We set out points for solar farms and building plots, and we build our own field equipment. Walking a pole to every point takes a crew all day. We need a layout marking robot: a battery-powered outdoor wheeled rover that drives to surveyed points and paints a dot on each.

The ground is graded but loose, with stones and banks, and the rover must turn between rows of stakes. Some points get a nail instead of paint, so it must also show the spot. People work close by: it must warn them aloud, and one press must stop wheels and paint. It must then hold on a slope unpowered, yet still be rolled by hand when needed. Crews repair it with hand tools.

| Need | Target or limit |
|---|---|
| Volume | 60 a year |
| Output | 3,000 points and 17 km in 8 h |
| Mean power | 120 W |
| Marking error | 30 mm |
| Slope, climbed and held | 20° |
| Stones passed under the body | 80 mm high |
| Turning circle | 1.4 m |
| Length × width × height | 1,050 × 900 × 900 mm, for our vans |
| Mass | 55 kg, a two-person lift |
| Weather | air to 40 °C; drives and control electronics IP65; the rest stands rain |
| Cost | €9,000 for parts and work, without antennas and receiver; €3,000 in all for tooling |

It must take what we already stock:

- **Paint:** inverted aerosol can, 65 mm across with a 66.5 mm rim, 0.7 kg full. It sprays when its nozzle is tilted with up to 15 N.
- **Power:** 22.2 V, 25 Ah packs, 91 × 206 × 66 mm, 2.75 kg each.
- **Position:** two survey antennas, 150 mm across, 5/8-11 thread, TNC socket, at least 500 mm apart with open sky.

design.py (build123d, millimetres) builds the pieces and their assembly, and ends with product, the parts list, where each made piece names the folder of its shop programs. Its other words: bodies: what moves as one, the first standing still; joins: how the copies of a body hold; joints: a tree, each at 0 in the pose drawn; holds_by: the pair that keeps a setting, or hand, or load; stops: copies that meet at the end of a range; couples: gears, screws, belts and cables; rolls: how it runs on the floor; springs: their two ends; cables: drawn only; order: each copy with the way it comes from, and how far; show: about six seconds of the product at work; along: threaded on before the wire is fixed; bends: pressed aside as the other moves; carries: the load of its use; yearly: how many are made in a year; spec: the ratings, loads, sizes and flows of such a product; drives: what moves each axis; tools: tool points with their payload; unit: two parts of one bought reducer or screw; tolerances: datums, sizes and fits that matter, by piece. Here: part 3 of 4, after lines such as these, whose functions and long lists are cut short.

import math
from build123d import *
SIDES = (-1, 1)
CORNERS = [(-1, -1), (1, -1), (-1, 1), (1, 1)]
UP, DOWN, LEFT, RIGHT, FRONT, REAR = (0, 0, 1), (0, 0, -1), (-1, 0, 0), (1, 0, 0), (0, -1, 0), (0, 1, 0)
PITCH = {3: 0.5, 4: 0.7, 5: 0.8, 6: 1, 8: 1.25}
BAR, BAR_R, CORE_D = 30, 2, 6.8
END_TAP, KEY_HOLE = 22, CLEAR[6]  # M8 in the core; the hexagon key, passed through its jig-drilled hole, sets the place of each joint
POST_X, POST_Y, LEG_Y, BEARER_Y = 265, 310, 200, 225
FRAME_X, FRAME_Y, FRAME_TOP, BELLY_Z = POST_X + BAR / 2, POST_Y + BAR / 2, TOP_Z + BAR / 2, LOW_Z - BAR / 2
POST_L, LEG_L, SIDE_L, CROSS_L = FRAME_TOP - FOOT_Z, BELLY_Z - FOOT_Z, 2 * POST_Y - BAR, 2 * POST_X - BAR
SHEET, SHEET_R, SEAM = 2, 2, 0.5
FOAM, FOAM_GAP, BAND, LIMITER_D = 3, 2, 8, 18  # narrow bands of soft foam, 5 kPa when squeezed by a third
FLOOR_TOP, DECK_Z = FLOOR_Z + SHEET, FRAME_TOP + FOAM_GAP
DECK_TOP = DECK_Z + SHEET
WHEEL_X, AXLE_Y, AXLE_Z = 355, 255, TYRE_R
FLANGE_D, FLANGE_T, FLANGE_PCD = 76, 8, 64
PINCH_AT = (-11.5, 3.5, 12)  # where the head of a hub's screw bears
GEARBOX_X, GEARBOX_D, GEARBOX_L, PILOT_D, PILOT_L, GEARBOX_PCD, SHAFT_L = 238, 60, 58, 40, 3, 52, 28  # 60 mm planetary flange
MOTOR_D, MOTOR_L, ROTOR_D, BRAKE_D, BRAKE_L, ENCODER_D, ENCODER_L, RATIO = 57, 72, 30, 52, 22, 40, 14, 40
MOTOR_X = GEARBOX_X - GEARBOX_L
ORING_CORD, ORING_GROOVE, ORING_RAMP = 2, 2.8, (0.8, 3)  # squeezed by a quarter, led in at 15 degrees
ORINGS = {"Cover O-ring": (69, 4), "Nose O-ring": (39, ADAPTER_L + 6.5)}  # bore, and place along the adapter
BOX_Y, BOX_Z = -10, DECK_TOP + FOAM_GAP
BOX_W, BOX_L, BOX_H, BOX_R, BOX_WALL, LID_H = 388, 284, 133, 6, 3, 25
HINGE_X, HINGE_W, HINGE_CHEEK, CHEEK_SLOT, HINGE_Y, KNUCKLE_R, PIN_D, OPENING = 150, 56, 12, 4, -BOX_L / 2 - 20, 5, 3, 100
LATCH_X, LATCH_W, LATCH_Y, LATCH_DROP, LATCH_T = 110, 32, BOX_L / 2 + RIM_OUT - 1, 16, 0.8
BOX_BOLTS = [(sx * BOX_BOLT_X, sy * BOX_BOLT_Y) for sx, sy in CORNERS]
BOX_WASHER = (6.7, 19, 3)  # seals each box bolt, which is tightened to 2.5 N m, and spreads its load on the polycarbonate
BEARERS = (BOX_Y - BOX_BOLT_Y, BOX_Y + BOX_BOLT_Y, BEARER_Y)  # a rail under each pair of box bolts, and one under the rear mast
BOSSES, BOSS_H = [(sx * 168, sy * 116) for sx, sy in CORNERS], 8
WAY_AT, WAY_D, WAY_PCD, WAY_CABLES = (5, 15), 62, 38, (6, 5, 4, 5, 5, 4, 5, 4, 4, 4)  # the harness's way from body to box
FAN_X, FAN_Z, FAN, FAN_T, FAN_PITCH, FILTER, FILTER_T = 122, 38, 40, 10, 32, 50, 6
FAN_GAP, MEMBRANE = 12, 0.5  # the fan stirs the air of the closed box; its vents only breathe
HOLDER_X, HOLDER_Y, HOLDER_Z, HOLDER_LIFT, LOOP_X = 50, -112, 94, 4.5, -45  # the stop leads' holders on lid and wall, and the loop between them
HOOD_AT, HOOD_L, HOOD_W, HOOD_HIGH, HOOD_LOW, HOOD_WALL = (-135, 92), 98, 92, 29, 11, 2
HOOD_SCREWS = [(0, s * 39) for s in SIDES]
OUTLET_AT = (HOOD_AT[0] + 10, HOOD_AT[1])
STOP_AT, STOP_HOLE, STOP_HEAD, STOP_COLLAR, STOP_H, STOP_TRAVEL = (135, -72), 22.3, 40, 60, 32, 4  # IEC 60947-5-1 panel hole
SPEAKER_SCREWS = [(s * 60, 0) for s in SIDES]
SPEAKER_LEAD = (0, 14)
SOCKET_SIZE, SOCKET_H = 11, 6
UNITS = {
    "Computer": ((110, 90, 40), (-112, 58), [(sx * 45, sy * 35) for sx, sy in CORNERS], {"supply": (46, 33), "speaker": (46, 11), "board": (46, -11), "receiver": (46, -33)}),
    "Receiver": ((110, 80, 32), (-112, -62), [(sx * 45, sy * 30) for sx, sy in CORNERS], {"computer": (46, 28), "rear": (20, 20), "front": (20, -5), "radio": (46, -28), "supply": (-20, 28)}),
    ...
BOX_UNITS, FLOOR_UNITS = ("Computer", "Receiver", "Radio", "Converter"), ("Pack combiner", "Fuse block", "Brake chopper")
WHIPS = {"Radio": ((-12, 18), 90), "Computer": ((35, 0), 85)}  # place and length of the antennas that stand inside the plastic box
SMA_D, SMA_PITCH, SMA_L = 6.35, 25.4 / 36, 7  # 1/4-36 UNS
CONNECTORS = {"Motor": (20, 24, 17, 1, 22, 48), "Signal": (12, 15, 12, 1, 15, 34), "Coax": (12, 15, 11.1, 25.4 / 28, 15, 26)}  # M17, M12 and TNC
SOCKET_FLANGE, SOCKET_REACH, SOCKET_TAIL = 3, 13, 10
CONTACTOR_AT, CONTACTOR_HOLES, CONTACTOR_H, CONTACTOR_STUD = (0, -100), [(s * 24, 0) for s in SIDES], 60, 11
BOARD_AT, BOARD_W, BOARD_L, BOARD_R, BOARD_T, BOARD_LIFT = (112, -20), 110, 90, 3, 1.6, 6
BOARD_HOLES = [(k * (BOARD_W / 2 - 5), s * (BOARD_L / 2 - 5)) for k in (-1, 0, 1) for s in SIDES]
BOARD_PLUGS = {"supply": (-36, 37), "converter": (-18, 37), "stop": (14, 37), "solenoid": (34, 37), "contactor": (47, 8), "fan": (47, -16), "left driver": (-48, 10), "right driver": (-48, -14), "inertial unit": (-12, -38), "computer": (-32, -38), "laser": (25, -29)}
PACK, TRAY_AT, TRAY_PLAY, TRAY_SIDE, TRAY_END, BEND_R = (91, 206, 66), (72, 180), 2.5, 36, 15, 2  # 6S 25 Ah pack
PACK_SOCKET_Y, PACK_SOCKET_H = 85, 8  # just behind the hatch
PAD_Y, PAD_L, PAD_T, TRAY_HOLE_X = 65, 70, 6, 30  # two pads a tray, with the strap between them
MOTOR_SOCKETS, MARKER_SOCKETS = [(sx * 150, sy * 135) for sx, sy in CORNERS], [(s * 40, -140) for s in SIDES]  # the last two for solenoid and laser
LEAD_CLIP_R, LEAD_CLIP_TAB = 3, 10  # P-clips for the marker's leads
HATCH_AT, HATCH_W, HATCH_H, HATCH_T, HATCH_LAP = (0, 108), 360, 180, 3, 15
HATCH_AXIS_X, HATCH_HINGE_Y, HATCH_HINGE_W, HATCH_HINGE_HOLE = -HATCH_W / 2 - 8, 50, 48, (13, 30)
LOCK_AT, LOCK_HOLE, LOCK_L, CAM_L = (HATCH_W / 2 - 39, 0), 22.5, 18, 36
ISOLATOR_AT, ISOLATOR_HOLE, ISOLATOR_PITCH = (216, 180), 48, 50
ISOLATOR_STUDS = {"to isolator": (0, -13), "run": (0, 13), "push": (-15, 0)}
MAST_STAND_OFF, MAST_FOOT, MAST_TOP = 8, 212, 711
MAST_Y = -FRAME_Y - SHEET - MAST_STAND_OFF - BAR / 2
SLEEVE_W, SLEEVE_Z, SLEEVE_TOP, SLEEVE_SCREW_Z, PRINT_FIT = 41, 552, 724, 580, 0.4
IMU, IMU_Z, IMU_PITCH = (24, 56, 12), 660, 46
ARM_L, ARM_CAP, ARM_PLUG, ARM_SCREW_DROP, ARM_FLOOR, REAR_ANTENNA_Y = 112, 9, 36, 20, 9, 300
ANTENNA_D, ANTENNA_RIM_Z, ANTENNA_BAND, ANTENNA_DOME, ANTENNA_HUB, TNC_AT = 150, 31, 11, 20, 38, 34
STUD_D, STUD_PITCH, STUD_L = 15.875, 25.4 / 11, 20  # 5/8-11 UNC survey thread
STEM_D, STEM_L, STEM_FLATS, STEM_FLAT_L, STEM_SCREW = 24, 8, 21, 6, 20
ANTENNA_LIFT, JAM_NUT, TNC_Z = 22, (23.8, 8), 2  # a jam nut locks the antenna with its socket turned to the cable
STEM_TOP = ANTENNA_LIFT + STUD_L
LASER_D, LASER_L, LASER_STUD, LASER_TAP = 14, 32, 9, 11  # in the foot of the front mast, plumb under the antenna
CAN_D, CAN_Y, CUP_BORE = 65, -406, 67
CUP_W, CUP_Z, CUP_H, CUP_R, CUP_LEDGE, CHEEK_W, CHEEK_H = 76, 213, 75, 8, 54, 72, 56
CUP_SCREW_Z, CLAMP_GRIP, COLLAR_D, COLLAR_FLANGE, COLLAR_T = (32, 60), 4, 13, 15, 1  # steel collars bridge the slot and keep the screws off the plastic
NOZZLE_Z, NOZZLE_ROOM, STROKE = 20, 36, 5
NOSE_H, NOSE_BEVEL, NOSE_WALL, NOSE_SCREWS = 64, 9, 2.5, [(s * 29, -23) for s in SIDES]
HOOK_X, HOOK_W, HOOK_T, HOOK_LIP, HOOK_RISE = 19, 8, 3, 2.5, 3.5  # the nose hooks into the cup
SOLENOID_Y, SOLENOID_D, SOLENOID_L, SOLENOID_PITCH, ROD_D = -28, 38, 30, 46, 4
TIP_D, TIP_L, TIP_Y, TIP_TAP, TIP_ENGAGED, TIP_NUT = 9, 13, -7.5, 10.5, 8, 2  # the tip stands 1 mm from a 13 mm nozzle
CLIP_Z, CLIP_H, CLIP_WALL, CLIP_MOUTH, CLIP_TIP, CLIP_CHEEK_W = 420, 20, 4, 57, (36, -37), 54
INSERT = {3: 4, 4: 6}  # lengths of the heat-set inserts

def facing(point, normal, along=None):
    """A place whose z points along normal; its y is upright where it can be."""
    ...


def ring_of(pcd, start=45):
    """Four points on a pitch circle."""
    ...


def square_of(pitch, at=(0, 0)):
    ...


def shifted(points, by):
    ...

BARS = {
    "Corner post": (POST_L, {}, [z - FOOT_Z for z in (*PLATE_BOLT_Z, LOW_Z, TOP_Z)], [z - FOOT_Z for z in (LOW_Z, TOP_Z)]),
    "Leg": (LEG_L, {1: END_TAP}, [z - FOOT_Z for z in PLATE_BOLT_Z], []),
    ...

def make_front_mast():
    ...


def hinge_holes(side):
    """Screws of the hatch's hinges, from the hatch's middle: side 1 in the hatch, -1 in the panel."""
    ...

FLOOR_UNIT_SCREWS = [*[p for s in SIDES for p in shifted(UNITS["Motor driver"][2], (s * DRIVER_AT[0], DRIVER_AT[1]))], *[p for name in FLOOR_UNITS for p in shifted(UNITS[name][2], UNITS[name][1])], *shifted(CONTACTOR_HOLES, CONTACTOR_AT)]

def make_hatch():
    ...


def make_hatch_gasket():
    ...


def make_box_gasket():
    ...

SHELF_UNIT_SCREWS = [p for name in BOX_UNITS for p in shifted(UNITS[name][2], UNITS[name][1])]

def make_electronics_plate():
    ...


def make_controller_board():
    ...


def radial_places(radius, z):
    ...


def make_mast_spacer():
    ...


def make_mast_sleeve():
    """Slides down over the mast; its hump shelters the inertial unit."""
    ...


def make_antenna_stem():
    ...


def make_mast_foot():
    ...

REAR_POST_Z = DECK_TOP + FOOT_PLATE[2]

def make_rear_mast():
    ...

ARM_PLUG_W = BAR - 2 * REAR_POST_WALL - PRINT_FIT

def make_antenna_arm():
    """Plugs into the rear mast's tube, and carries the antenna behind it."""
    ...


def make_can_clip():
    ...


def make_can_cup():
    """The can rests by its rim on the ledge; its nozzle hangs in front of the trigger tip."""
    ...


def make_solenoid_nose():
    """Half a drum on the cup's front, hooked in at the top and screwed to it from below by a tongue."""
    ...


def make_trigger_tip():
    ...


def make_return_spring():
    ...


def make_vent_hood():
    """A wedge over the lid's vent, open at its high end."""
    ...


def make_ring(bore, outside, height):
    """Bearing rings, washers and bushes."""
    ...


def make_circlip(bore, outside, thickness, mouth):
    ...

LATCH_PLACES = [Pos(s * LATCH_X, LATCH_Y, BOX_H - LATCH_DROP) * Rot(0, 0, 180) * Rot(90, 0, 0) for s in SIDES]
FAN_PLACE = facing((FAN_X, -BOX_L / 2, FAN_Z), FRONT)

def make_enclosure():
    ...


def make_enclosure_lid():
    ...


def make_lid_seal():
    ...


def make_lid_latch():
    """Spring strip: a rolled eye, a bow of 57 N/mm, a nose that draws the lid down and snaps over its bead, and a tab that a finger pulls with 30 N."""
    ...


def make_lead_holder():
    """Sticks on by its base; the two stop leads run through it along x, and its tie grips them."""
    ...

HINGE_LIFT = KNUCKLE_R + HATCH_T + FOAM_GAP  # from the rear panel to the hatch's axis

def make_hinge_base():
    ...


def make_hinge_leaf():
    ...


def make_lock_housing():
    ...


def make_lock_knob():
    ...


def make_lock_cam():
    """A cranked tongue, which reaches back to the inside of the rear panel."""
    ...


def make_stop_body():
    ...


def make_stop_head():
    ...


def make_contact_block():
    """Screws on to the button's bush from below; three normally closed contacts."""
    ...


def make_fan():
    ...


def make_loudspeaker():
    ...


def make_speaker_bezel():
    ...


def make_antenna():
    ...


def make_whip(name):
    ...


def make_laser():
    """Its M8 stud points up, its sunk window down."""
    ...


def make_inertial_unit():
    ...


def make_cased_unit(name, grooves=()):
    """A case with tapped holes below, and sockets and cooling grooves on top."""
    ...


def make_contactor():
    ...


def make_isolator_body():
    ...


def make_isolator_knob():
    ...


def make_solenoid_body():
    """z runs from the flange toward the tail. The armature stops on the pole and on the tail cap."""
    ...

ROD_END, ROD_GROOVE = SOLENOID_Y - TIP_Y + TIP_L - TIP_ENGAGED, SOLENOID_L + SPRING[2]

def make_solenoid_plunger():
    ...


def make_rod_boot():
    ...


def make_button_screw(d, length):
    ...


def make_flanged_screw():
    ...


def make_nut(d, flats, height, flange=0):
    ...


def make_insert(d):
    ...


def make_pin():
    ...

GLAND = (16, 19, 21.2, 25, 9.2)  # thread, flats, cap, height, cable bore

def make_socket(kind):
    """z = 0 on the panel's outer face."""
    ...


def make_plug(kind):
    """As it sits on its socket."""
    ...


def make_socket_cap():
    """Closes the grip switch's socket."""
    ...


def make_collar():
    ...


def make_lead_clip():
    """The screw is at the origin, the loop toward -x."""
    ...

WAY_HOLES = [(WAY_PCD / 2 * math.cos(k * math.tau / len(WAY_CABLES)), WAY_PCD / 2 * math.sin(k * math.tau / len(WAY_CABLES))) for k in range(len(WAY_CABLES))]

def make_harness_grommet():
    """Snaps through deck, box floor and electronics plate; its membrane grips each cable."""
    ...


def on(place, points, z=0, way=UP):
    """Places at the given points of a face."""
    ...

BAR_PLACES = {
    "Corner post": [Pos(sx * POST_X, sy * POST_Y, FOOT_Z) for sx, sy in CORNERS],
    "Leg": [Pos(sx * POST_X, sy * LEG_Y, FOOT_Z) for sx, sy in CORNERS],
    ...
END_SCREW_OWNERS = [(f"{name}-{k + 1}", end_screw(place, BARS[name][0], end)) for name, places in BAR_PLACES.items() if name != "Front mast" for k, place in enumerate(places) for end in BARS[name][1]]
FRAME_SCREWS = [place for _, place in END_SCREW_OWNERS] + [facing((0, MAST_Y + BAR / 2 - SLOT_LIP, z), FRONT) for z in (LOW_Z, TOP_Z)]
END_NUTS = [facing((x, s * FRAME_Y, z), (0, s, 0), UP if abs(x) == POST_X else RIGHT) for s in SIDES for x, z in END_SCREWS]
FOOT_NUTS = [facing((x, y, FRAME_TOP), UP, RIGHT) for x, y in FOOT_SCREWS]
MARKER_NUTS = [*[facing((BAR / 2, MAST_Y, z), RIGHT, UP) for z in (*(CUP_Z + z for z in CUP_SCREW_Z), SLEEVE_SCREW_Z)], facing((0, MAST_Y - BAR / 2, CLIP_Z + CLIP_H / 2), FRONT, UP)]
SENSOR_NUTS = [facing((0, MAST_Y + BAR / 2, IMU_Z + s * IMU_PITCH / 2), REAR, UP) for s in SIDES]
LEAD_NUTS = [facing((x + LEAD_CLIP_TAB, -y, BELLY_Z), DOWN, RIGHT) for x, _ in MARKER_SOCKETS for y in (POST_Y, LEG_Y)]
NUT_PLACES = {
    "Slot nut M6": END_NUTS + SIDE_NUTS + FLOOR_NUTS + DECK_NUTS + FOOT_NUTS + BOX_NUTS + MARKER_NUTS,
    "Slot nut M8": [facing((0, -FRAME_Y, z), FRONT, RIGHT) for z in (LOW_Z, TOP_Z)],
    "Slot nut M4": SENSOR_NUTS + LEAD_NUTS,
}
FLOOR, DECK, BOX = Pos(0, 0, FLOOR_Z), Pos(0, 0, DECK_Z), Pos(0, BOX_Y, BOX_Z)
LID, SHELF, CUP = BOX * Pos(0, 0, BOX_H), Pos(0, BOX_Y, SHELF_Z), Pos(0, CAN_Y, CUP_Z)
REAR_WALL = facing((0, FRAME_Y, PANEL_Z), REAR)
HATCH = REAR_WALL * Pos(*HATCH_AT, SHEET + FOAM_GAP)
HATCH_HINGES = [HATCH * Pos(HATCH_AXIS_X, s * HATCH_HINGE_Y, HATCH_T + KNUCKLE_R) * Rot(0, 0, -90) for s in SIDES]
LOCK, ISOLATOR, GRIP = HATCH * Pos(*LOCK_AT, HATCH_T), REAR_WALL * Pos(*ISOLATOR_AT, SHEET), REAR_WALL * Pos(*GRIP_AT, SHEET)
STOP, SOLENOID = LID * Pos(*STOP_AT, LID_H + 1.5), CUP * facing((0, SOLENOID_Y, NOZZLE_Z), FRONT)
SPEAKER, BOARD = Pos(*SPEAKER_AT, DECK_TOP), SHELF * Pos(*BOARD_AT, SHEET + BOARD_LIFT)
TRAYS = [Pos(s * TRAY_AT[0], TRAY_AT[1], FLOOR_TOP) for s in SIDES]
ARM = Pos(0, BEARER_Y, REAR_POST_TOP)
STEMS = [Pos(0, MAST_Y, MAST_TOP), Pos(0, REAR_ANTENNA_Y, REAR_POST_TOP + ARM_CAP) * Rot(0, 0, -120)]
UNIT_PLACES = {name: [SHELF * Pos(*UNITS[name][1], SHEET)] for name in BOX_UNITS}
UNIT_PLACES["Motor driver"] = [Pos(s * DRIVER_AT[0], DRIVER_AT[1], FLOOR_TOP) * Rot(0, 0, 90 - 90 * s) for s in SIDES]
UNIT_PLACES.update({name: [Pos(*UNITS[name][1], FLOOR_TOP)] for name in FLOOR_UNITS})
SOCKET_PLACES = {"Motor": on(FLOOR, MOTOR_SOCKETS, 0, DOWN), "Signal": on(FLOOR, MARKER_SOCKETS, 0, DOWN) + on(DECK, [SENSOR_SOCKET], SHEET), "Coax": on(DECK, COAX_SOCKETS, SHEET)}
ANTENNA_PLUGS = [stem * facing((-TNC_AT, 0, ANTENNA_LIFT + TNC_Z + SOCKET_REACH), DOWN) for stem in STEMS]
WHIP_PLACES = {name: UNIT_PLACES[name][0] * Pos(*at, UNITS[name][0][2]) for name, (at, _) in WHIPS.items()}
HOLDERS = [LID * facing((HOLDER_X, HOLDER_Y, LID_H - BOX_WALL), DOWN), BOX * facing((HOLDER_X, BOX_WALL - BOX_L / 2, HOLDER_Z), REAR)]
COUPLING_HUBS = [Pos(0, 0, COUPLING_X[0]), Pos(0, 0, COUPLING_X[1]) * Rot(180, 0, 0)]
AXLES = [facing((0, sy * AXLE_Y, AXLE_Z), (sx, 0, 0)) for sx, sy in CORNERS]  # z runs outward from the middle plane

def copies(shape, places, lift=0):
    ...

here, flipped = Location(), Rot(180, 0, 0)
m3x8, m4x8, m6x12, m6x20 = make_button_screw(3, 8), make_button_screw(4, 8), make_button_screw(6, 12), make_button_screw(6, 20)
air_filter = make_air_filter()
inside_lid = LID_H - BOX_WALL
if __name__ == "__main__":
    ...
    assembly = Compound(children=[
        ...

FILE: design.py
        *copies(make_cased_unit("Motor driver", range(-18, 45, 9)), UNIT_PLACES["Motor driver"]),  # Motor driver
        *copies(make_cased_unit("Pack combiner"), UNIT_PLACES["Pack combiner"]),  # Pack combiner
        *copies(make_cased_unit("Fuse block"), UNIT_PLACES["Fuse block"]),  # Fuse block
        *copies(make_cased_unit("Brake chopper", range(-63, 37, 9)), UNIT_PLACES["Brake chopper"]),  # Brake chopper
        Pos(*CONTACTOR_AT, FLOOR_TOP) * make_contactor(),  # Contactor-1
        *copies(m4x8, on(FLOOR, FLOOR_UNIT_SCREWS, 0, DOWN)),  # Floor screw
        *copies(make_socket("Motor"), SOCKET_PLACES["Motor"]),  # Motor socket
        *copies(make_plug("Motor"), SOCKET_PLACES["Motor"]),  # Motor plug
        *copies(make_socket("Signal"), [*SOCKET_PLACES["Signal"], GRIP]),  # Signal socket
        GRIP * make_socket_cap(),  # Socket cap-1
        *copies(make_plug("Signal"), SOCKET_PLACES["Signal"]),  # Signal plug
        *copies(make_socket("Coax"), SOCKET_PLACES["Coax"]),  # Coax socket
        *copies(make_plug("Coax"), SOCKET_PLACES["Coax"] + ANTENNA_PLUGS),  # Coax plug
        *copies(make_nut(20, 24, 5), [place * flipped for place in SOCKET_PLACES["Motor"]], SHEET),  # Gland nut M20
        *copies(make_nut(12, 17, 5), [place * flipped for place in (*SOCKET_PLACES["Signal"], *SOCKET_PLACES["Coax"], SPEAKER * Pos(*SPEAKER_LEAD), GRIP)], SHEET),  # Gland nut M12
        ISOLATOR * make_isolator_body(),  # Isolator body-1
        ISOLATOR * make_isolator_knob(),  # Isolator knob-1
        *copies(m4x8, on(REAR_WALL, square_of(ISOLATOR_PITCH, ISOLATOR_AT) + shifted(hinge_holes(-1), HATCH_AT), 0, DOWN)),  # Rear panel screw
        HATCH * make_hatch(),  # Hatch-1
        HATCH * Pos(0, 0, -FOAM) * make_hatch_gasket(),  # Hatch gasket-1
        *copies(make_hinge_base(), HATCH_HINGES),  # Hinge base
        *copies(make_hinge_leaf(), HATCH_HINGES),  # Hinge leaf
        *copies(m4x8, on(HATCH, hinge_holes(1), 0, DOWN)),  # Hatch screw
        LOCK * make_lock_housing(),  # Lock housing-1
        LOCK * make_lock_knob(),  # Lock knob-1
        LOCK * Pos(0, 0, -HATCH_T) * flipped * make_nut(22, 27, 5),  # Lock nut-1
        LOCK * Pos(0, 0, -LOCK_L - 0.1) * make_lock_cam(),  # Lock cam-1
        LOCK * Pos(0, 0, -LOCK_L - 3.1) * flipped * make_flanged_screw(),  # Cam screw-1
        # enclosure
        Pos(0, BOX_Y, DECK_TOP) * make_box_gasket(),  # Box gasket-1
        BOX * make_enclosure(),  # Enclosure-1
        *copies(make_ring(*BOX_WASHER), on(BOX, BOX_BOLTS, BOX_WALL)),  # Box washer
        *copies(m6x20, on(BOX, BOX_BOLTS, BOX_WALL + BOX_WASHER[2])),  # Box bolt
        DECK * Pos(WAY_AT[0], WAY_AT[1] + BOX_Y) * make_harness_grommet(),  # Harness grommet-1
        SHELF * make_electronics_plate(),  # Electronics plate-1
        *copies(m4x8, on(SHELF, BOSSES, SHEET)),  # Boss screw
        *copies(make_cased_unit("Computer", range(-45, 30, 9)), UNIT_PLACES["Computer"]),  # Computer
        *copies(make_cased_unit("Receiver"), UNIT_PLACES["Receiver"]),  # Receiver
        *copies(make_cased_unit("Radio"), UNIT_PLACES["Radio"]),  # Radio
        WHIP_PLACES["Radio"] * make_whip("Radio"),  # Radio antenna-1
        WHIP_PLACES["Computer"] * make_whip("Computer"),  # Wi-Fi antenna-1
        *copies(make_cased_unit("Converter", (14, 22, 30)), UNIT_PLACES["Converter"]),  # Converter
        *copies(m4x8, on(SHELF, SHELF_UNIT_SCREWS, 0, DOWN)),  # Unit screw
        *copies(make_ring(3, 4.2, SHEET + BOARD_LIFT), on(SHELF, shifted(BOARD_HOLES, BOARD_AT))),  # Standoff
        BOARD * make_controller_board(),  # Controller board-1
        *copies(m3x8, on(BOARD, BOARD_HOLES, BOARD_T)),  # Board screw
        BOX * FAN_PLACE * Pos(0, 0, -BOX_WALL - FAN_GAP) * flipped * make_fan(),  # Fan-1
        *copies(make_ring(3.2, 6, FAN_GAP), on(BOX * FAN_PLACE, square_of(FAN_PITCH), -BOX_WALL, DOWN)),  # Fan spacer
        *copies(air_filter, [BOX * FAN_PLACE]),  # Inlet filter
        *copies(make_button_screw(3, 30), on(BOX * FAN_PLACE, square_of(FAN_PITCH), -BOX_WALL - FAN_GAP - FAN_T, DOWN)),  # Fan screw
        LID * make_enclosure_lid(),  # Enclosure lid-1
        LID * Pos(0, 0, FOAM_GAP - FOAM) * make_lid_seal(),  # Lid seal-1
        *copies(make_lid_latch(), [BOX * place for place in LATCH_PLACES]),  # Lid latch
        *copies(make_pin(), [BOX * facing((s * x, y, z), RIGHT) for x, y, z in ((HINGE_X, HINGE_Y, BOX_H), (LATCH_X, LATCH_Y, BOX_H - LATCH_DROP)) for s in SIDES], 0.5 - HINGE_W / 2),  # Hinge pin
        *copies(air_filter, on(LID, [OUTLET_AT], LID_H)),  # Outlet filter
        *copies(m3x8, on(LID, square_of(FAN_PITCH, OUTLET_AT), inside_lid, DOWN)),  # Filter screw
        LID * Pos(*HOOD_AT, LID_H) * make_vent_hood(),  # Vent hood-1
        *copies(make_insert(4), [*on(LID, shifted(HOOD_SCREWS, HOOD_AT), LID_H, DOWN), ARM * facing((ARM_PLUG_W / 2, 0, -ARM_SCREW_DROP), RIGHT)]),  # Insert M4
        *copies(m4x8, on(LID, shifted(HOOD_SCREWS, HOOD_AT), inside_lid, DOWN)),  # Hood screw
        LID * Pos(*STOP_AT, LID_H) * make_ring(STOP_HOLE, STOP_COLLAR, 1.5),  # Stop collar-1
        STOP * make_stop_body(),  # Stop button body-1
        STOP * make_stop_head(),  # Stop button head-1
        LID * Pos(*STOP_AT, inside_lid) * make_contact_block(),  # Stop contact block-1
        *copies(make_lead_holder(), HOLDERS),  # Lead holder
        SPEAKER * make_loudspeaker(),  # Loudspeaker-1
        SPEAKER * make_speaker_bezel(),  # Speaker bezel-1
        *copies(m4x8, on(SPEAKER, SPEAKER_SCREWS, -SHEET, DOWN)),  # Speaker screw
        # masts
        *copies(make_mast_spacer(), NUT_PLACES["Slot nut M8"], SHEET),  # Mast spacer
        *copies(make_front_mast(), BAR_PLACES["Front mast"]),  # Front mast
        facing((0, MAST_Y + BAR / 2, IMU_Z), REAR) * make_inertial_unit(),  # Inertial unit-1
        *copies(make_button_screw(4, 12), SENSOR_NUTS, 4),  # Sensor screw
        Pos(0, MAST_Y, SLEEVE_Z) * make_mast_sleeve(),  # Mast sleeve-1
        Pos(0, BEARER_Y, DECK_TOP) * make_mast_foot(),  # Mast foot-1
        *copies(m6x20, FOOT_NUTS, REAR_POST_Z - FRAME_TOP),  # Foot screw
        Pos(0, BEARER_Y, REAR_POST_Z) * make_rear_mast(),  # Rear mast-1
        ARM * make_antenna_arm(),  # Antenna arm-1
        ARM * facing((BAR / 2, 0, -ARM_SCREW_DROP), RIGHT) * m4x8,  # Arm screw-1
        *copies(make_antenna_stem(), STEMS),  # Antenna stem
        STEMS[1] * Pos(0, 0, -ARM_FLOOR) * flipped * make_nut(8, 13, 9, 17.9),  # Stem nut-1
        *copies(make_nut(STUD_D, *JAM_NUT), STEMS, ANTENNA_LIFT - JAM_NUT[1]),  # Antenna nut
        *copies(make_antenna(), STEMS, ANTENNA_LIFT),  # Antenna
        Pos(0, MAST_Y, MAST_FOOT) * make_laser(),  # Laser-1
        # marker
        Pos(0, CAN_Y, CLIP_Z) * make_can_clip(),  # Can clip-1
        CUP * make_can_cup(),  # Can cup-1
        *copies(make_collar(), MARKER_NUTS, CLAMP_GRIP),  # Screw collar
        *copies(m6x12, MARKER_NUTS, CLAMP_GRIP + COLLAR_T),  # Clamp screw
        *copies(make_insert(3), on(SOLENOID, [(s * SOLENOID_PITCH / 2, 0) for s in SIDES]) + on(CUP, NOSE_SCREWS, 0, DOWN)),  # Insert M3
        SOLENOID * make_solenoid_body(),  # Solenoid body-1
        SOLENOID * make_solenoid_plunger(),  # Solenoid plunger-1
        SOLENOID * flipped * make_rod_boot(),  # Rod boot-1
        SOLENOID * Pos(0, 0, SOLENOID_L) * make_return_spring(),  # Return spring-1
        SOLENOID * Pos(0, 0, ROD_GROOVE) * make_circlip(3.2, 7.3, 0.6, 2.7),  # Plunger clip-1

        CUP * facing((0, TIP_Y - TIP_L, NOZZLE_Z), REAR) * make_trigger_tip(),  # Trigger tip-1
        CUP * facing((0, TIP_Y - TIP_L, NOZZLE_Z), FRONT) * make_nut(ROD_D, 7, TIP_NUT),  # Tip nut-1
        CUP * Pos(0, -CUP_W / 2) * make_solenoid_nose(),  # Solenoid nose-1
        *copies(make_button_screw(3, 6), on(SOLENOID, [(s * SOLENOID_PITCH / 2, 0) for s in SIDES], 2) + on(CUP, NOSE_SCREWS, -NOSE_WALL, DOWN)),  # Marker screw
        *copies(make_lead_clip(), LEAD_NUTS),  # Lead clip
        *copies(m4x8, LEAD_NUTS, 1),  # Clip screw
    ])


# ---------------------------------------------------------------- the product

WHEELS = ["front left", "front right", "rear left", "rear right"]
YELLOW, BLACK_ANODISED, BLACK_PLASTIC, GREY_PLASTIC, STAINLESS = "#f2c200 paint", "#1c1d20 anodised", "#2c2f35 plastic", "#dfe4e6 plastic", "stainless steel"
SHEET_ALLOY, BAR_ALLOY, PROFILE_ALLOY = "aluminium 5052-H32", "aluminium 6061-T6", "aluminium 6063-T6"
GEARMOTOR = f"brushless motor 24 V 220 W 0.64 N m 3300 rpm with planetary gearbox {RATIO}:1, spring-applied brake 1 N m (18 V coil), Hall commutation and encoder 1024 lines"
WHEEL, ISOLATOR_NAME, LOCK_NAME = "pneumatic wheel 4.00-6, chevron tyre on a steel rim", "battery isolator switch 48 V 100 A, three positions 1-OFF-2", "quarter-turn lock IP65 with wing knob"
STOP_NAME, SOLENOID_NAME, SPEAKER_NAME = "emergency stop button 22 mm, IP65", "push solenoid 12 V 24 W, 25 N, 5 mm stroke, 10% duty, with conical pole and 90 C thermal cut-out", "weatherproof USB loudspeaker 5 V 4 W"


def thread(male, d, start, end, pitch=None):
    return {"male": male, "d": d, "pitch": pitch or PITCH[d], "from": list(start), "to": list(end)}


def tapped(points, d, z0, z1):
    return [thread(False, d, (x, y, z0), (x, y, z1)) for x, y in points]


def made(name, material, finish, **more):
    return {name: {"folder": name.lower().replace(" ", "_"), "material": material, "finish": finish, **more}}


def bought(name, what, finish, material, grams, **more):
    return {name: {"bought": what, "finish": finish, "material": material, "grams": grams, **more}}


def screws(what, *names):
    return {name: {"bought": what, "finish": STAINLESS, "material": "stainless steel 304"} for name in names}


def nut(name, what, d, height, grams, pitch=None, plastic=False):
    return bought(name, what, BLACK_PLASTIC if plastic else STAINLESS, "PA6" if plastic else "stainless steel 304", grams, threads=[thread(False, d, (0, 0, 0), (0, 0, height), pitch)])


def unit(name, what, finish, grams):
    h = UNITS[name][0][2]
    studs = [thread(True, SMA_D, (*WHIPS[name][0], h), (*WHIPS[name][0], h + SMA_L), SMA_PITCH)] if name in WHIPS else []
    return bought(name, what, finish, "aluminium", grams, threads=tapped(UNITS[name][2], 4, 0, 8) + studs)


def whip(name, what, grams):
    return bought(name, what, BLACK_PLASTIC, "TPU", grams, threads=[thread(False, SMA_D, (0, 0, 1), (0, 0, SMA_L), SMA_PITCH)])


def connector(kind, what, grams):
    d, _, coupling, pitch = CONNECTORS[kind][:4]
    mating = lambda male: thread(male, coupling, (0, 0, SOCKET_FLANGE + 0.5), (0, 0, SOCKET_REACH), pitch)
    return {
        **bought(f"{kind} socket", f"bulkhead socket {what}", "nickel", "brass", grams, threads=[thread(True, d, (0, 0, 0), (0, 0, -SOCKET_TAIL), 1.5), mating(True)]),
        **bought(f"{kind} plug", f"cable plug {what}", BLACK_PLASTIC, "PA6-GF30", grams, threads=[mating(False)]),
    }


def of(name, k=0, each=1):
    """The copies of a piece in the k-th set of each."""
    return [f"{name}-{k * each + n + 1}" for n in range(each)]


def some(name, first, last):
    return [f"{name}-{n}" for n in range(first, last + 1)]


def put(names, way=None, travel=30, **more):
    step = {"put": [names] if isinstance(names, str) else names, **more}
    return {**step, "from": [round(v, 4) for v in Vector(way).normalized()], "travel": travel} if way else step


def group(name, *steps):
    return {"group": name, "steps": list(steps)}


def point(place, at=(0, 0, 0)):
    return [round(v, 2) for v in (place * Pos(*at)).position]


POST_NUTS = [f"Slot nut M6-{n}" for n, place in enumerate(END_NUTS, 1) if round(abs(place.position.X)) == POST_X]  # these cover key holes, so they follow once the frame is tight


def end_steps(*bars):
    return [put(f"{piece}-{n + 1}", Plane(at).z_dir) for n, (owner, at) in enumerate(END_SCREW_OWNERS) if owner in bars for piece in ("Frame lock", "Frame screw")]


def loaded_bar(name, k):
    """A profile with its slot nuts slid in and its end screws started; a side rail's follow once all has been slid into its slots."""
    place, length, copy = BAR_PLACES[name][k], BARS[name][0], f"{name}-{k + 1}"
    way = Plane(place).z_dir
    inside = lambda p: max(abs(p.X), abs(p.Y)) < BAR / 2 + 0.1 and min(abs(p.X), abs(p.Y)) < 0.1 and 0 < p.Z < length
    nuts = [f"{kind}-{n + 1}" for kind, places in NUT_PLACES.items() for n, at in enumerate(places) if inside((place.inverse() * at).position)]
    nuts = [each for each in nuts if each not in POST_NUTS]
    ends = [] if "side rail" in name else end_steps(copy)
    return group(copy.lower(), put(copy), *([put(nuts, way, length + 10)] if nuts else []), *ends)


def slide_in(name, k, way, travel):
    return [loaded_bar(name, k), put(f"@{name.lower()}-{k + 1}", way, travel)]


def drive_steps(k):
    sx = CORNERS[k][0]
    out, inward, keyed = (sx, 0, 0), (-sx, 0, 0), (0, sx, 0)
    inner, outer = ([f"Bearing {ring} ring-{2 * k + n}" for ring in ("inner", "outer")] for n in (1, 2))
    radial = [Plane(AXLES[k] * place).z_dir for place in radial_places(FLANGE_D / 2, 0)]
    pinch = [Plane(AXLES[k] * hub * facing(PINCH_AT, REAR)).z_dir for hub in COUPLING_HUBS]
    return [
        group(f"axle {k + 1}", put(of("Axle", k)), put(outer, inward, 95), put(of("Bearing spacer", k), inward, 85), put(inner, inward, 45), put(of("Axle circlip", k), inward), put(f"Shaft key-{2 * k + 2}", keyed)),
        group(f"cover {k + 1}", put(of("Motor cover", k)), put(of("Cover cap", k), inward), put(of("Cover gland", k) + of("Drive vent", k), inward)),
        group(
            f"motor {k + 1}",
            put([of(name, k)[0] for name in ("Gearbox case", "Gearbox output", "Motor stator", "Motor rotor", "Brake", "Encoder")]),
            put(f"Shaft key-{2 * k + 1}", keyed), put(f"Coupling hub-{2 * k + 1}", out), put(f"Coupling screw-{2 * k + 1}", pinch[0]),
            put(of("Motor adapter", k), out, 60), put(of("Sealing washer", k, 4), out, 40), put(of("Gearbox screw", k, 4), out, 70),
            put(of("Nose O-ring", k), out), put(of("Cover O-ring", k), inward, 180), put(f"@cover {k + 1}", inward, 200),
            *[put(name, way) for name, way in zip(of("Cover screw", k, 4), radial)],
        ),
        group(
            f"drive {k + 1}",
            put(of("Bearing housing", k)), put(f"@axle {k + 1}", inward, 125), put(of("Housing circlip", k), inward, 40), put(of("Shaft seal", k), out, 45),
            put(f"Coupling hub-{2 * k + 2}", inward), put(f"Coupling screw-{2 * k + 2}", pinch[1]), put(of("Coupling disc", k), inward), put(of("Drive plate", k), inward, 40),
            put(f"@motor {k + 1}", inward, 40), put(of("Housing screw", k, 4), out, 50),
        ),
        put(f"@drive {k + 1}", DOWN, 180), put(of("Plate bolt", k, 4), out, 70), put(of("Plate washer", k, 4), inward, 20), put(of("Plate nut", k, 4), inward, 20), put(of("Motor plug", k), DOWN),
    ]


def wheel_steps(k):
    sx = CORNERS[k][0]
    out = (sx, 0, 0)
    return [put(of("Hub key", k), (0, sx, 0)), put(of("Hub", k), out, 40), put(of("Hub washer", k), out), put(of("Hub bolt", k), out), put(of("Rim", k) + of("Tyre", k), out, 120), put(of("Wheel bolt", k, 4), out, 50)]


ORDER = [
    # lower frame
    loaded_bar("Lower side rail", 0), put("@lower side rail-1"),
    *slide_in("Cross rail", 1, FRONT, 530), *slide_in("Cross rail", 0, FRONT, 130), *slide_in("Lower side rail", 1, FRONT, 530),
    *[step for k, (_, sy) in enumerate(CORNERS) for step in slide_in("Leg", k, (0, sy, 0), 130)],
    *end_steps(*of("Lower side rail", 0, 2)),
    *[step for k in range(4) for step in slide_in("Corner post", k, UP, 170)],
    *slide_in("Cross rail", 2, UP, 300), *slide_in("Cross rail", 3, UP, 300),
    group(
        "floor",
        put("Floor-1"), put(of("Clinch nut", 0, 8), DOWN), put(of("Battery tray", 0, 2), UP), put(of("Tray screw", 0, 8), UP), put(of("Battery pad", 0, 4), UP, 50),
        put([*of("Motor driver", 0, 2), *[f"{name}-1" for name in FLOOR_UNITS], "Contactor-1"], UP), put(of("Floor screw", 0, len(FLOOR_UNIT_SCREWS)), DOWN),
        put(of("Motor socket", 0, 4) + of("Signal socket", 0, 2), DOWN), put(of("Gland nut M20", 0, 4) + of("Gland nut M12", 0, 2), UP),
    ),
    put("@floor", UP, 300), put(some("Panel screw", 33, 40), UP), put(of("Slot plug", 0, 8), UP, 270),
    # upper frame
    group("top", loaded_bar("Upper side rail", 0), put("@upper side rail-1"), *[step for k in (2, 1, 0) for step in slide_in("Cross rail", 4 + k, FRONT, SIDE_L / 2 + BEARERS[k] + BAR)], *slide_in("Upper side rail", 1, FRONT, 550), *end_steps(*of("Upper side rail", 0, 2))),
    put("@top", UP, 40), *slide_in("Cross rail", 7, UP, 40), *slide_in("Cross rail", 8, UP, 40), put(POST_NUTS, UP, 290),
    *[step for k in range(4) for step in drive_steps(k)],
    # panels
    put("Front panel-1", FRONT), put(of("Panel screw", 0, 8), FRONT),
    put(of("Battery", 0, 2), path=[[0, 0, 8], [0, 280, 0]]), put(of("Battery strap", 0, 2), in_place="threaded"),
    group(
        "hatch",
        put("Hatch-1"), put("Hatch gasket-1", FRONT), put(["Lock housing-1", "Lock knob-1"], REAR), put("Lock nut-1", FRONT),
        put(["Hinge base-1", "Hinge leaf-1"], REAR), put(["Hinge base-2", "Hinge leaf-2"], REAR), put(of("Hatch screw", 0, 4), FRONT),
    ),
    group(
        "rear panel",
        put("Rear panel-1"), put(["Isolator body-1", "Isolator knob-1"], REAR, 50), put("Signal socket-4", REAR), put("Gland nut M12-7", FRONT), put("Socket cap-1", REAR), put("@hatch", REAR), put(of("Rear panel screw", 0, 8), FRONT), put("Lock cam-1", FRONT), put("Cam screw-1", FRONT),
    ),
    put("@rear panel", REAR, 60), put(of("Panel screw", 1, 8), REAR),
    # deck and enclosure
    group(
        "electronics",
        put("Electronics plate-1"), put(of("Standoff", 0, 6), DOWN), put([f"{name}-1" for name in BOX_UNITS], UP), put(of("Unit screw", 0, 12), DOWN), put("Controller board-1", UP), put(of("Board screw", 0, 6), UP),
        put(["Radio antenna-1", "Wi-Fi antenna-1"], UP),
    ),
    group("hood", put("Vent hood-1"), put(of("Insert M4", 0, 2), DOWN)),
    group(
        "lid",
        put("Enclosure lid-1"), put("Lid seal-1", DOWN), put("Outlet filter-1", UP), put(of("Filter screw", 0, 4), DOWN, 40), put("@hood", UP), put(of("Hood screw", 0, 2), DOWN, 40),
        put("Stop collar-1", UP), put(["Stop button body-1", "Stop button head-1"], UP), put("Stop contact block-1", DOWN, 40), put("Lead holder-1", DOWN),
    ),
    group(
        "deck",
        put("Deck-1"), put("Box gasket-1", UP), put(["Loudspeaker-1", "Speaker bezel-1"], UP), put(of("Speaker screw", 0, 2), DOWN),
        put(["Signal socket-3", *of("Coax socket", 0, 2)], UP), put(some("Gland nut M12", 3, 6), DOWN),
    ),
    group("box", put("Enclosure-1"), put("Inlet filter-1", FRONT), put(of("Fan spacer", 0, 4), REAR), put("Fan-1", REAR), put(of("Fan screw", 0, 4), REAR, 35), put("Lead holder-2", REAR)),
    put("Deck gasket-1", UP), put([*of("Deck spacer", 0, 8), "Mast packer-1"], UP), put("@deck", UP), put(of("Deck screw", 0, 4), UP),
    put("@box", UP, 80), put(of("Box washer", 0, 4), UP, 140), put(of("Box bolt", 0, 4), UP, 160), put("@electronics", UP, 140), put(of("Boss screw", 0, 4), UP, 140), put("Harness grommet-1", UP, 150),
    # the harness is plugged together through the open sides
    put("Side panel-1", LEFT), put(of("Panel screw", 2, 8), LEFT), put("Side panel-2", RIGHT), put(of("Panel screw", 3, 8), RIGHT),
    put("@lid", UP, 60), put("Hinge pin-1", LEFT, 60), put("Hinge pin-2", RIGHT, 60),
    put(of("Lid latch", 0, 2), REAR), put("Hinge pin-3", LEFT, 130), put("Hinge pin-4", RIGHT, 130),
    # masts and marker
    group("rear mast", put("Mast foot-1"), put("Rear mast-1", UP)), put("@rear mast", UP), put(of("Foot screw", 0, 2), UP),  # the foot is bedded on sealant
    group("arm", put("Antenna arm-1"), put("Insert M4-3", RIGHT), put("Antenna stem-2", UP), put("Stem nut-1", DOWN, 40)), put("@arm", UP, 50), put("Arm screw-1", RIGHT),
    put(of("Mast spacer", 0, 2), FRONT), put(some("Frame screw", len(END_SCREW_OWNERS) + 1, len(FRAME_SCREWS)), FRONT),
    group("front mast", loaded_bar("Front mast", 0), put("@front mast-1"), put("Inertial unit-1", REAR), put(of("Sensor screw", 0, 2), REAR), put("Antenna stem-1", UP, 50), put("Mast sleeve-1", UP, 210), put("Screw collar-3", RIGHT), put("Clamp screw-3", RIGHT)),
    put("@front mast", UP, 310), put("Laser-1", DOWN), put(of("Antenna nut", 0, 2), UP), put(of("Antenna", 0, 2), UP),  # stems and laser take removable thread lock
    put(some("Coax plug", 3, 4), DOWN, 10), put([*of("Coax plug", 0, 2), "Signal plug-3"], UP),
    group("solenoid", put(["Solenoid body-1", "Solenoid plunger-1"]), put("Rod boot-1", REAR), put("Tip nut-1", REAR), put("Trigger tip-1", REAR), put("Return spring-1", FRONT), put("Plunger clip-1", LEFT)),
    group(
        "marker",
        put("Can cup-1"), put(some("Screw collar", 1, 2), RIGHT), put(some("Insert M3", 1, 2), FRONT), put(some("Insert M3", 3, 4), DOWN), put("@solenoid", FRONT, 40), put(some("Marker screw", 1, 2), FRONT, 50),
        put("Solenoid nose-1", path=[[0, 0, -HOOK_RISE], [0, -45, 0]]), put(some("Marker screw", 3, 4), DOWN),
    ),
    put("@marker", FRONT, 50), put(some("Clamp screw", 1, 2), RIGHT, 40), put("Can clip-1", FRONT, 50), put("Screw collar-4", FRONT, 100), put("Clamp screw-4", FRONT, 100),
    put(of("Signal plug", 0, 2), DOWN), put(of("Lead clip", 0, 4), DOWN), put(of("Clip screw", 0, 4), DOWN),
    *[step for k in range(4) for step in wheel_steps(k)],
]


def lead(d, colour, *corners, bodies=(), bend=3.5):
    """A cable along straight runs, each corner rounded to bend diameters. bodies: those of its first corners, if not the frame."""
    corners, through = [Vector(p) for p in corners], []
    ways = [(b - a).normalized() for a, b in zip(corners, corners[1:])]
    for k, corner in enumerate(corners):
        before, after, body = ways[max(k - 1, 0)], ways[min(k, len(ways) - 1)], bodies[k] if k < len(bodies) else "frame"
        reach = bend * d * math.tan(math.radians(before.get_angle(after)) / 2)
        for at, way in [(corner - before * reach, before), (corner + after * reach, after)] if reach > 0.1 else [(corner, after)]:
            through.append([body, [round(v, 1) for v in at], [round(v, 3) for v in way]])
    return {"d": d, "finish": f"{colour} rubber", "through": through}


def socket(name, which, k=0):
    return point(UNIT_PLACES[name][k], (*UNITS[name][3][which], UNITS[name][0][2] + SOCKET_H))


def plug(which):
    return point(BOARD, (*BOARD_PLUGS[which], BOARD_T))


def arch(a, b, z):
    """From a straight up or down to the height z, across, and on to b."""
    return [a, (a[0], a[1], z), (b[0], b[1], z), b]


def riser(start, low, hole, high, end):
    """From start in the body, across at the height low, up through that hole of the grommet, and across at high to end."""
    x, y, _ = point(BOX * Pos(*WAY_AT), WAY_HOLES[hole])
    return [start, (start[0], start[1], low), (x, y, low), (x, y, high), (end[0], end[1], high), end]


def inner_end(kind, k):
    return point(SOCKET_PLACES[kind][k], (0, 0, -SOCKET_TAIL))


def outer_end(kind, k):
    return point((SOCKET_PLACES[kind] + ANTENNA_PLUGS)[k], (0, 0, CONNECTORS[kind][-1]))


def motor_leads(k):
    """The drive's own lead, plugged in under the floor, and the lead from that socket to the driver."""
    (sx, sy), (x, y, z) = CORNERS[k], outer_end("Motor", k)
    tail, end = MOTOR_X - MOTOR_L - BRAKE_L - ENCODER_L, socket("Motor driver", "motor a" if sx * sy < 0 else "motor b", k % 2)
    return [
        lead(8, "black", (sx * tail, sy * AXLE_Y, AXLE_Z), (sx * 5, sy * AXLE_Y, AXLE_Z), (sx * 5, sy * 185, AXLE_Z), (x, y, z - 32), (x, y, z)),
        lead(8, "black", *arch(inner_end("Motor", k), end, 330)),
    ]


def power_leads():
    block, stud = lambda which: socket("Fuse block", which), lambda x, y=0: (CONTACTOR_AT[0] + x, CONTACTOR_AT[1] + y, FLOOR_TOP + CONTACTOR_H)
    poles, leads = (("plus", "red"), ("minus", "black")), []
    for k, side in enumerate(("left", "right")):
        for s, (pole, colour) in zip(SIDES, poles):  # high up, clear of the hand that works the strap
            leads.append(lead(6, colour, *arch(point(TRAYS[k], (5.5 * s, PACK_SOCKET_Y, SHEET + PAD_T + PACK[2] + PACK_SOCKET_H)), socket("Pack combiner", f"{side} {pole}"), 425)))
        leads.append(lead(6, "red", *arch(stud(CONTACTOR_STUD), socket("Motor driver", "plus", k), 345 + 10 * k)))
        leads.append(lead(6, "black", *arch(block(f"{side} driver"), socket("Motor driver", "minus", k), 318)))
        leads.append(lead(3, "orange", *arch(block(f"{side} brakes"), socket("Motor driver", "brakes", k), 327)))
    for pole, colour in poles:
        leads.append(lead(6, colour, *arch(socket("Pack combiner", pole), block(pole), 305)))
    for which, at in ISOLATOR_STUDS.items():
        (x, y, z), end = block(which), point(ISOLATOR, (*at, -40))
        leads.append(lead(*((3, "orange") if which == "push" else (6, "red")), (x, y, z), (x, y, end[2]), (end[0], 200, end[2]), end))
    (x, y, z), end = block("grip"), point(GRIP, (0, 0, -SOCKET_TAIL))
    leads.append(lead(4, "orange", (x, y, z), (x, y, end[2]), (end[0], 200, end[2]), end))
    leads.append(lead(6, "red", *arch(block("contactor"), stud(-CONTACTOR_STUD), 333)))
    leads.append(lead(4, "red", *arch(stud(CONTACTOR_STUD), socket("Brake chopper", "plus"), 335)))
    leads.append(lead(4, "black", *arch(block("chopper"), socket("Brake chopper", "minus"), 310)))
    leads.append(lead(6, "black", *riser(block("logic"), 400, 0, 600, plug("supply"))))
    leads.append(lead(4, "grey", *riser(stud(0, -13), 410, 7, 590, plug("contactor"))))
    return leads


def stop_lead(s):
    """From one contact to the holder on the lid, round a loop along the hinge to the holder on the wall, and on to the board."""
    x, y, z = point(LID, (STOP_AT[0] - 12, STOP_AT[1] + 9 * s, LID_H - BOX_WALL - 42))
    (_, lid_y, lid_z), (_, wall_y, wall_z) = (point(holder, (0, -2.2 * s, HOLDER_LIFT)) for holder in HOLDERS)
    end = point(BOARD, (BOARD_PLUGS["stop"][0] + 3 * s, BOARD_PLUGS["stop"][1], BOARD_T))
    on_lid = [(x, y, z), (x - 15, y, z), (HOLDER_X + 20, lid_y, lid_z), (HOLDER_X, lid_y, lid_z), (LOOP_X, lid_y, lid_z)]
    return lead(4, "yellow", *on_lid, (LOOP_X, wall_y, wall_z), (HOLDER_X, wall_y, wall_z), (end[0], wall_y, wall_z), (*end[:2], wall_z), end, bodies=["lid"] * len(on_lid))


def signal_leads():
    front_tnc, rear_tnc = outer_end("Coax", 2), outer_end("Coax", 3)
    down_to = lambda end, z: [(*end[:2], z), end]
    sensor, coil = (0, MAST_Y + BAR / 2 + IMU[2] - 3.5, IMU_Z - IMU_PITCH / 2 + 5), point(SOLENOID, (0, -SOLENOID_D / 2, 18))
    fan, speaker = point(BOX * FAN_PLACE, (0, FAN / 2, -BOX_WALL - FAN_GAP - FAN_T / 2)), point(SPEAKER, (*SPEAKER_LEAD, -8))
    (left, _), (right, _) = MARKER_SOCKETS
    clipped, hanging = BELLY_Z - LEAD_CLIP_R, 195
    under_floor = lambda k, x: [(x, -328, clipped), (x, -182, clipped), (x, -165, hanging), *down_to(outer_end("Signal", k), hanging)]
    return [
        lead(5, "black", front_tnc, (-TNC_AT, MAST_Y, 708), (-42, MAST_Y + 1, 675), (-47, MAST_Y + 3, 635), (-46, MAST_Y + 5, 595), (-37, MAST_Y + 12, 558), *down_to(outer_end("Coax", 0), 562), bend=6),
        lead(5, "black", *riser(inner_end("Coax", 0), 450, 6, 620, socket("Receiver", "front")), bend=6),
        lead(5, "black", rear_tnc, (*rear_tnc[:2], 640), *down_to(outer_end("Coax", 1), 570), bend=6),
        lead(5, "black", *riser(inner_end("Coax", 1), 450, 3, 628, socket("Receiver", "rear")), bend=6),
        lead(4, "grey", sensor, (*sensor[:2], 585), *down_to(outer_end("Signal", 2), 560)),
        lead(4, "grey", *riser(inner_end("Signal", 2), 440, 8, 580, plug("inertial unit"))),
        lead(4, "black", coil, (*coil[:2], 196), (left, CAN_Y - 24, 196), (left, -360, 196), *under_floor(0, left)),
        lead(4, "black", *riser(inner_end("Signal", 0), 420, 2, 610, plug("solenoid"))),
        lead(4, "black", (LASER_D / 2, MAST_Y, hanging + 5), (right, MAST_Y, hanging + 5), *under_floor(1, right)),
        lead(4, "black", *riser(inner_end("Signal", 1), 395, 9, 562, plug("laser"))),
        lead(4, "black", *riser(speaker, 430, 5, 604, socket("Computer", "speaker"))),
        lead(5, "grey", *riser(socket("Motor driver", "bus", 0), 372, 4, 612, plug("left driver"))),
        lead(5, "grey", *riser(socket("Motor driver", "bus", 1), 385, 1, 570, plug("right driver"))),
        lead(4, "red", *arch(plug("converter"), socket("Converter", "in"), 580)),
        lead(4, "red", *arch(socket("Converter", "computer"), socket("Computer", "supply"), 590)),
        lead(4, "red", *arch(socket("Converter", "receiver"), socket("Receiver", "supply"), 635)),
        lead(4, "grey", *arch(socket("Receiver", "computer"), socket("Computer", "receiver"), 585)),
        lead(4, "grey", *arch(socket("Receiver", "radio"), socket("Radio", "receiver"), 580)),
        lead(4, "grey", *arch(socket("Computer", "board"), plug("computer"), 596)),
        lead(3, "black", *arch(fan, plug("fan"), 580)),
        *[stop_lead(s) for s in SIDES],
    ]


def hinge(name, on_body, place, axis, **more):
    return {"name": name, "type": "hinge", "on": on_body, "moves": name, "at": point(place), "axis": list(axis), **more}


def fit(d, z, size, **more):
    return {"at": [-d / 2, 0, z], "size": size, **more}


def face_at(d, z, place):
    return {"at": [-d / 2, 0, z], "place": place}


def tolerance(datums, *features):
    return {"general": "ISO 2768-mK", **({"datums": datums} if datums else {}), "features": list(features)}


TURNING = {"Tyre": 1, "Rim": 1, "Wheel bolt": 4, "Hub": 1, "Hub washer": 1, "Hub bolt": 1, "Hub key": 1, "Axle": 1, "Bearing inner ring": 2, "Bearing spacer": 1, "Axle circlip": 1, "Shaft key": 2, "Coupling hub": 2, "Coupling disc": 1, "Coupling screw": 2, "Gearbox output": 1}

product = {
    "name": "Construction site layout marking robot, four-wheel skid-steer outdoor rover",
    "yearly": 60,
    "pieces": {
        **{key: piece for name in BARS for key, piece in made(name, PROFILE_ALLOY, BLACK_ANODISED).items()},
        **made("Front mast", PROFILE_ALLOY, BLACK_ANODISED, threads=tapped([(0, 0)], 8, MAST_TOP - MAST_FOOT, MAST_TOP - MAST_FOOT - END_TAP) + tapped([(0, 0)], 8, 0, LASER_TAP)),
        **{key: piece for name in ("Front panel", "Rear panel", "Side panel", "Deck", "Hatch", "Mast foot") for key, piece in made(name, SHEET_ALLOY, YELLOW).items()},
        **{key: piece for name in ("Floor", "Battery tray", "Electronics plate", "Mast packer") for key, piece in made(name, SHEET_ALLOY, "aluminium").items()},
        **{key: piece for name in ("Deck gasket", "Hatch gasket", "Box gasket", "Battery pad") for key, piece in made(name, "foam", "black foam").items()},
        **{key: piece for name in ("Drive plate", "Bearing housing", "Motor adapter", "Motor cover", "Cover cap") for key, piece in made(name, BAR_ALLOY, BLACK_ANODISED).items()},
        **{key: piece for name in ("Axle", "Hub") for key, piece in made(name, "steel C45", "zinc steel").items()},
        **made("Bearing spacer", "mild steel S235", "zinc steel"),
        **{key: piece for name in ("Antenna arm", "Can clip", "Can cup", "Solenoid nose") for key, piece in made(name, "PA12", BLACK_PLASTIC).items()},
        **made("Mast sleeve", "PA12", "#30353f plastic"),
        **made("Vent hood", "PA12", GREY_PLASTIC),
        **made("Mast spacer", SHEET_ALLOY, BLACK_ANODISED),
        **made("Rear mast", PROFILE_ALLOY, YELLOW),
        **made("Antenna stem", "stainless steel 303", STAINLESS, threads=[thread(True, 8, (0, 0, -3), (0, 0, -STEM_SCREW)), thread(True, STUD_D, (0, 0, STEM_L + 4), (0, 0, STEM_TOP), STUD_PITCH)]),
        **made("Trigger tip", "acetal (POM)", "white plastic", threads=tapped([(0, 0)], ROD_D, 0, TIP_TAP - 1.5 * PITCH[ROD_D])),
        **made("Return spring", "stainless steel 304", STAINLESS),
        **made("Controller board", "FR4", "green"),
        **screws("ISO7380 M8x20 with thread lock", "Frame screw"),
        **screws("ISO7380 M6x10 with thread lock", "Panel screw"),
        **screws("ISO7380 M6x12 with thread lock", "Clamp screw"),
        **screws("ISO7380 M6x12 with thread lock and under-head seal", "Deck screw"),
        **screws("ISO7380 M6x20 with thread lock and under-head seal", "Foot screw"),
        **screws("ISO7380 M6x20 with nylon patch and under-head seal", "Box bolt"),
        **screws("ISO7380 M4x8 with thread lock", "Cover screw", "Tray screw", "Floor screw", "Rear panel screw", "Hatch screw", "Unit screw", "Arm screw", "Clip screw"),
        **screws("ISO7380 M4x8 with nylon patch and under-head seal", "Boss screw", "Hood screw", "Speaker screw"),
        **screws("ISO7380 M4x12 with thread lock", "Sensor screw"),
        **screws("ISO7380 M3x6 with thread lock", "Marker screw"),
        **screws("ISO7380 M3x8 with thread lock", "Board screw"),
        **screws("ISO7380 M3x8 with nylon patch", "Filter screw"),
        **screws("ISO7380 M3x30 with nylon patch", "Fan screw"),
        **screws("ISO4762 M6x55", "Plate bolt"),
        **screws("ISO4762 M6x35 with thread lock", "Housing screw"),
        **screws("ISO4762 M5x30 with thread lock", "Gearbox screw"),
        **screws("ISO4017 M8x20 with thread lock", "Hub bolt"),
        **screws("ISO4017 M8x12 with thread lock", "Wheel bolt"),
        **screws("ISO4762 M4x12 with thread lock", "Coupling screw"),
        **bought("Hinge pin", f"grooved pin {PIN_D} x {HINGE_W - 1}", STAINLESS, "stainless steel 304", 3),
        **screws("ISO4035 M4", "Tip nut"),
        **screws("DIN6799 3.2", "Plunger clip"),
        **screws("CLINCH M4", "Clinch nut"),
        **screws("STANDOFF M3x8", "Standoff"),
        **{f"Insert M{d}": {"bought": f"INSERT M{d}x{length}"} for d, length in INSERT.items()},
        **{f"Bearing {ring} ring": {"bought": "BEARING 6004 2RS C3"} for ring in ("inner", "outer")},
        "Cover gland": {"bought": f"GLAND M{GLAND[0]}", "finish": BLACK_PLASTIC},
        **connector("Motor", "M17, keyed, IP67, three 20 A contacts and nine for signals", 30),
        **connector("Signal", "M12, keyed, IP67, eight contacts, of which each load has its own", 12),
        **connector("Coax", "TNC, IP67", 12),
        **bought("Socket cap", "sealing cap for an M12 socket, IP67", BLACK_PLASTIC, "PA6", 2, threads=[thread(False, 12, (0, 0, SOCKET_FLANGE + 0.5), (0, 0, SOCKET_REACH), 1)]),
        **{name: {"bought": f"ORING {bore}x{ORING_CORD}", "material": "rubber NBR"} for name, (bore, _) in ORINGS.items()},
        **{key: piece for d in (4, 6, 8) for key, piece in bought(f"Slot nut M{d}", f"slot nut M{d} with spring ball, for slot 8", "zinc steel", "steel", 8, threads=tapped([(0, 0)], d, -0.6, -7.4)).items()},
        **nut("Plate nut", "flanged lock nut DIN 6926 M6", 6, 7, 3),
        **nut("Antenna nut", "jam nut 5/8-11 UNC", STUD_D, JAM_NUT[1], 18, STUD_PITCH),
        **nut("Stem nut", "flanged lock nut DIN 6926 M8", 8, 9, 7),
        **nut("Lock nut", "panel nut M22 x 1.5", 22, 5, 9, 1.5),
        **nut("Gland nut M20", "gland lock nut M20 x 1.5", 20, 5, 2, 1.5, True),
        **nut("Gland nut M12", "gland lock nut M12 x 1.5", 12, 5, 1, 1.5, True),
        **bought("Cam screw", "flanged screw M4 x 8, with thread lock", STAINLESS, "stainless steel 304", 2, threads=[thread(True, 4, (0, 0, 0), (0, 0, -8))]),
        **bought("Frame lock", "anti-twist plate of a standard fastening set for slot 8", "zinc steel", "steel", 5),
        **bought("Deck spacer", "spacer washer 6.4 x 18 x 2", STAINLESS, "stainless steel 304", 3),
        **bought("Plate washer", "large washer DIN 440 6.6 x 22 x 2", STAINLESS, "stainless steel 304", 5),
        **bought("Hub washer", "shaft end washer 8.4 x 30 x 3", "zinc steel", "steel", 15),
        **bought("Axle circlip", "circlip DIN 471 20 x 1.2", "blackened steel", "spring steel", 1.3),
        **bought("Housing circlip", "circlip DIN 472 42 x 1.75", "blackened steel", "spring steel", 6),
        **bought("Coupling hub", "clamp hub 32 x 20 of an Oldham coupling 40 N m, 14 mm bore with keyway", "blackened steel", "steel", 85, threads=[thread(False, 4, (PINCH_AT[0], -0.6, PINCH_AT[2]), (PINCH_AT[0], -11, PINCH_AT[2]))]),
        **bought("Coupling disc", "greased iron disc of an Oldham coupling 40 N m", "steel", "ductile iron", 26),
        **bought("Sealing washer", "bonded sealing washer 5.2 x 9 x 1", STAINLESS, "stainless steel 304", 0.3),
        **bought("Box washer", "sealing washer 6.7 x 19 x 3, stainless with a bonded EPDM face", STAINLESS, "stainless steel 304", 2.5),
        **bought("Drive vent", "screw-in membrane vent M6, IP67", BLACK_PLASTIC, "PA6", 1, threads=[thread(True, 6, (0, 0, 0), (0, 0, -7))]),
        **bought("Shaft key", "parallel key DIN 6885 A 5 x 5 x 20", "steel", "steel C45", 4),
        **bought("Hub key", "parallel key DIN 6885 A 6 x 6 x 20", "steel", "steel C45", 5),
        **bought("Shaft seal", "radial shaft seal 25 x 40 x 7", "black rubber", "rubber NBR", 9),
        **bought("Tyre", WHEEL, "#3a3d42 rubber", "rubber NR", 1750),
        **bought("Rim", WHEEL, "#1c1d20 paint", "steel", 900),
        **bought("Gearbox case", GEARMOTOR, "blackened steel", "steel", 620, threads=tapped(ring_of(GEARBOX_PCD, 0), 5, 0, -10)),
        **bought("Gearbox output", GEARMOTOR, "steel", "steel", 280),
        **bought("Motor stator", GEARMOTOR, "aluminium", "steel", 640),
        **bought("Motor rotor", GEARMOTOR, "steel", "steel", 260),
        **bought("Brake", GEARMOTOR, "zinc steel", "steel", 220),
        **bought("Encoder", GEARMOTOR, BLACK_PLASTIC, "PBT-GF30", 25),
        **bought("Battery", "lithium battery pack 22.2 V 25 Ah with protection board, 60 A fuse, thermistor, handle and XT90 socket", "#24262b plastic", "ABS", 2750),
        **bought("Battery strap", "hook-and-loop strap, 50 mm webbing", "black fabric", "fabric", 20, flexible=True),
        **unit("Motor driver", "dual brushless motor driver 24 V 2 x 30 A, CAN, with enable input, Hall and encoder inputs and brake terminals", "#22407a paint", 420),
        **unit("Pack combiner", "dual ideal-diode battery combiner 30 V, 2 x 60 A", "aluminium", 110),
        **unit("Fuse block", "power distribution block with 60 A main fuse, 5 A logic fuse and 3 A brake fuse", BLACK_PLASTIC, 190),
        **unit("Brake chopper", "shunt regulator 26.5 V 30 A with 1 ohm braking resistor, 200 W on a metal plate, 700 W for 5 s", "aluminium", 320),
        **unit("Computer", "Linux computer 12 V 10 W with Wi-Fi link to the tablet", "aluminium", 350),
        **unit("Receiver", "dual-antenna RTK GNSS receiver 12 V 3 W", "#3c3f45 paint", 280),
        **unit("Radio", "UHF correction radio 5 V 1 W in a plastic case", BLACK_PLASTIC, 60),
        **whip("Radio antenna", "helical antenna 410 to 470 MHz, 90 mm, SMA", 14),
        **whip("Wi-Fi antenna", "dipole antenna 2.4 GHz, 85 mm, RP-SMA", 8),
        **unit("Converter", "isolated DC converter 24 V to 12 V 5 A", "aluminium", 140),
        **bought("Contactor", "contactor 100 A with precharge and mirror contact, 18 to 32 V coil with economiser", BLACK_PLASTIC, "PBT-GF30", 190, threads=tapped(CONTACTOR_HOLES, 4, 0, 8)),
        **bought("Isolator body", ISOLATOR_NAME, BLACK_PLASTIC, "PBT-GF30", 150, threads=tapped(square_of(ISOLATOR_PITCH), 4, 0, 8)),
        **bought("Isolator knob", ISOLATOR_NAME, "#c8202c plastic", "PA6-GF30", 20),
        **bought("Hinge base", "offset surface hinge 48 mm with stop", BLACK_ANODISED, "aluminium", 40, threads=tapped([(s * HATCH_HINGE_HOLE[0], -HATCH_HINGE_HOLE[1]) for s in SIDES], 4, -HINGE_LIFT, 7 - HINGE_LIFT)),
        **bought("Hinge leaf", "offset surface hinge 48 mm with stop", BLACK_ANODISED, "aluminium", 30, threads=tapped([(s * HATCH_HINGE_HOLE[0], HATCH_HINGE_HOLE[1]) for s in SIDES], 4, -KNUCKLE_R, 7 - KNUCKLE_R)),
        **bought("Lock housing", LOCK_NAME, BLACK_PLASTIC, "PA6-GF30", 9, threads=[thread(True, 22, (0, 0, 0), (0, 0, -LOCK_L), 1.5)]),
        **bought("Lock knob", LOCK_NAME, BLACK_PLASTIC, "PA6-GF30", 14, threads=tapped([(0, 0)], 4, -LOCK_L - 2.9, 6 - LOCK_L)),
        **bought("Lock cam", "cranked cam 36 mm for a quarter-turn lock", STAINLESS, "stainless steel 304", 20),
        **bought("Enclosure", "enclosure base 390 x 290 x 160, IP65, openings cut by its supplier", GREY_PLASTIC, "PC", 1150, threads=tapped(BOSSES, 4, BOX_WALL + BOSS_H, BOX_WALL)),
        **bought("Enclosure lid", "hinged enclosure lid 390 x 290, openings cut by its supplier", GREY_PLASTIC, "PC", 610),
        **bought("Lid seal", "foam cord seal of the enclosure lid", "black foam", "foam", 5),
        **bought("Lid latch", "spring latch of the enclosure", STAINLESS, "stainless spring steel 301", 16, flexible=True),
        **bought("Harness grommet", "split grommet for ten cables in a 62 mm hole", "black rubber", "TPE", 16),
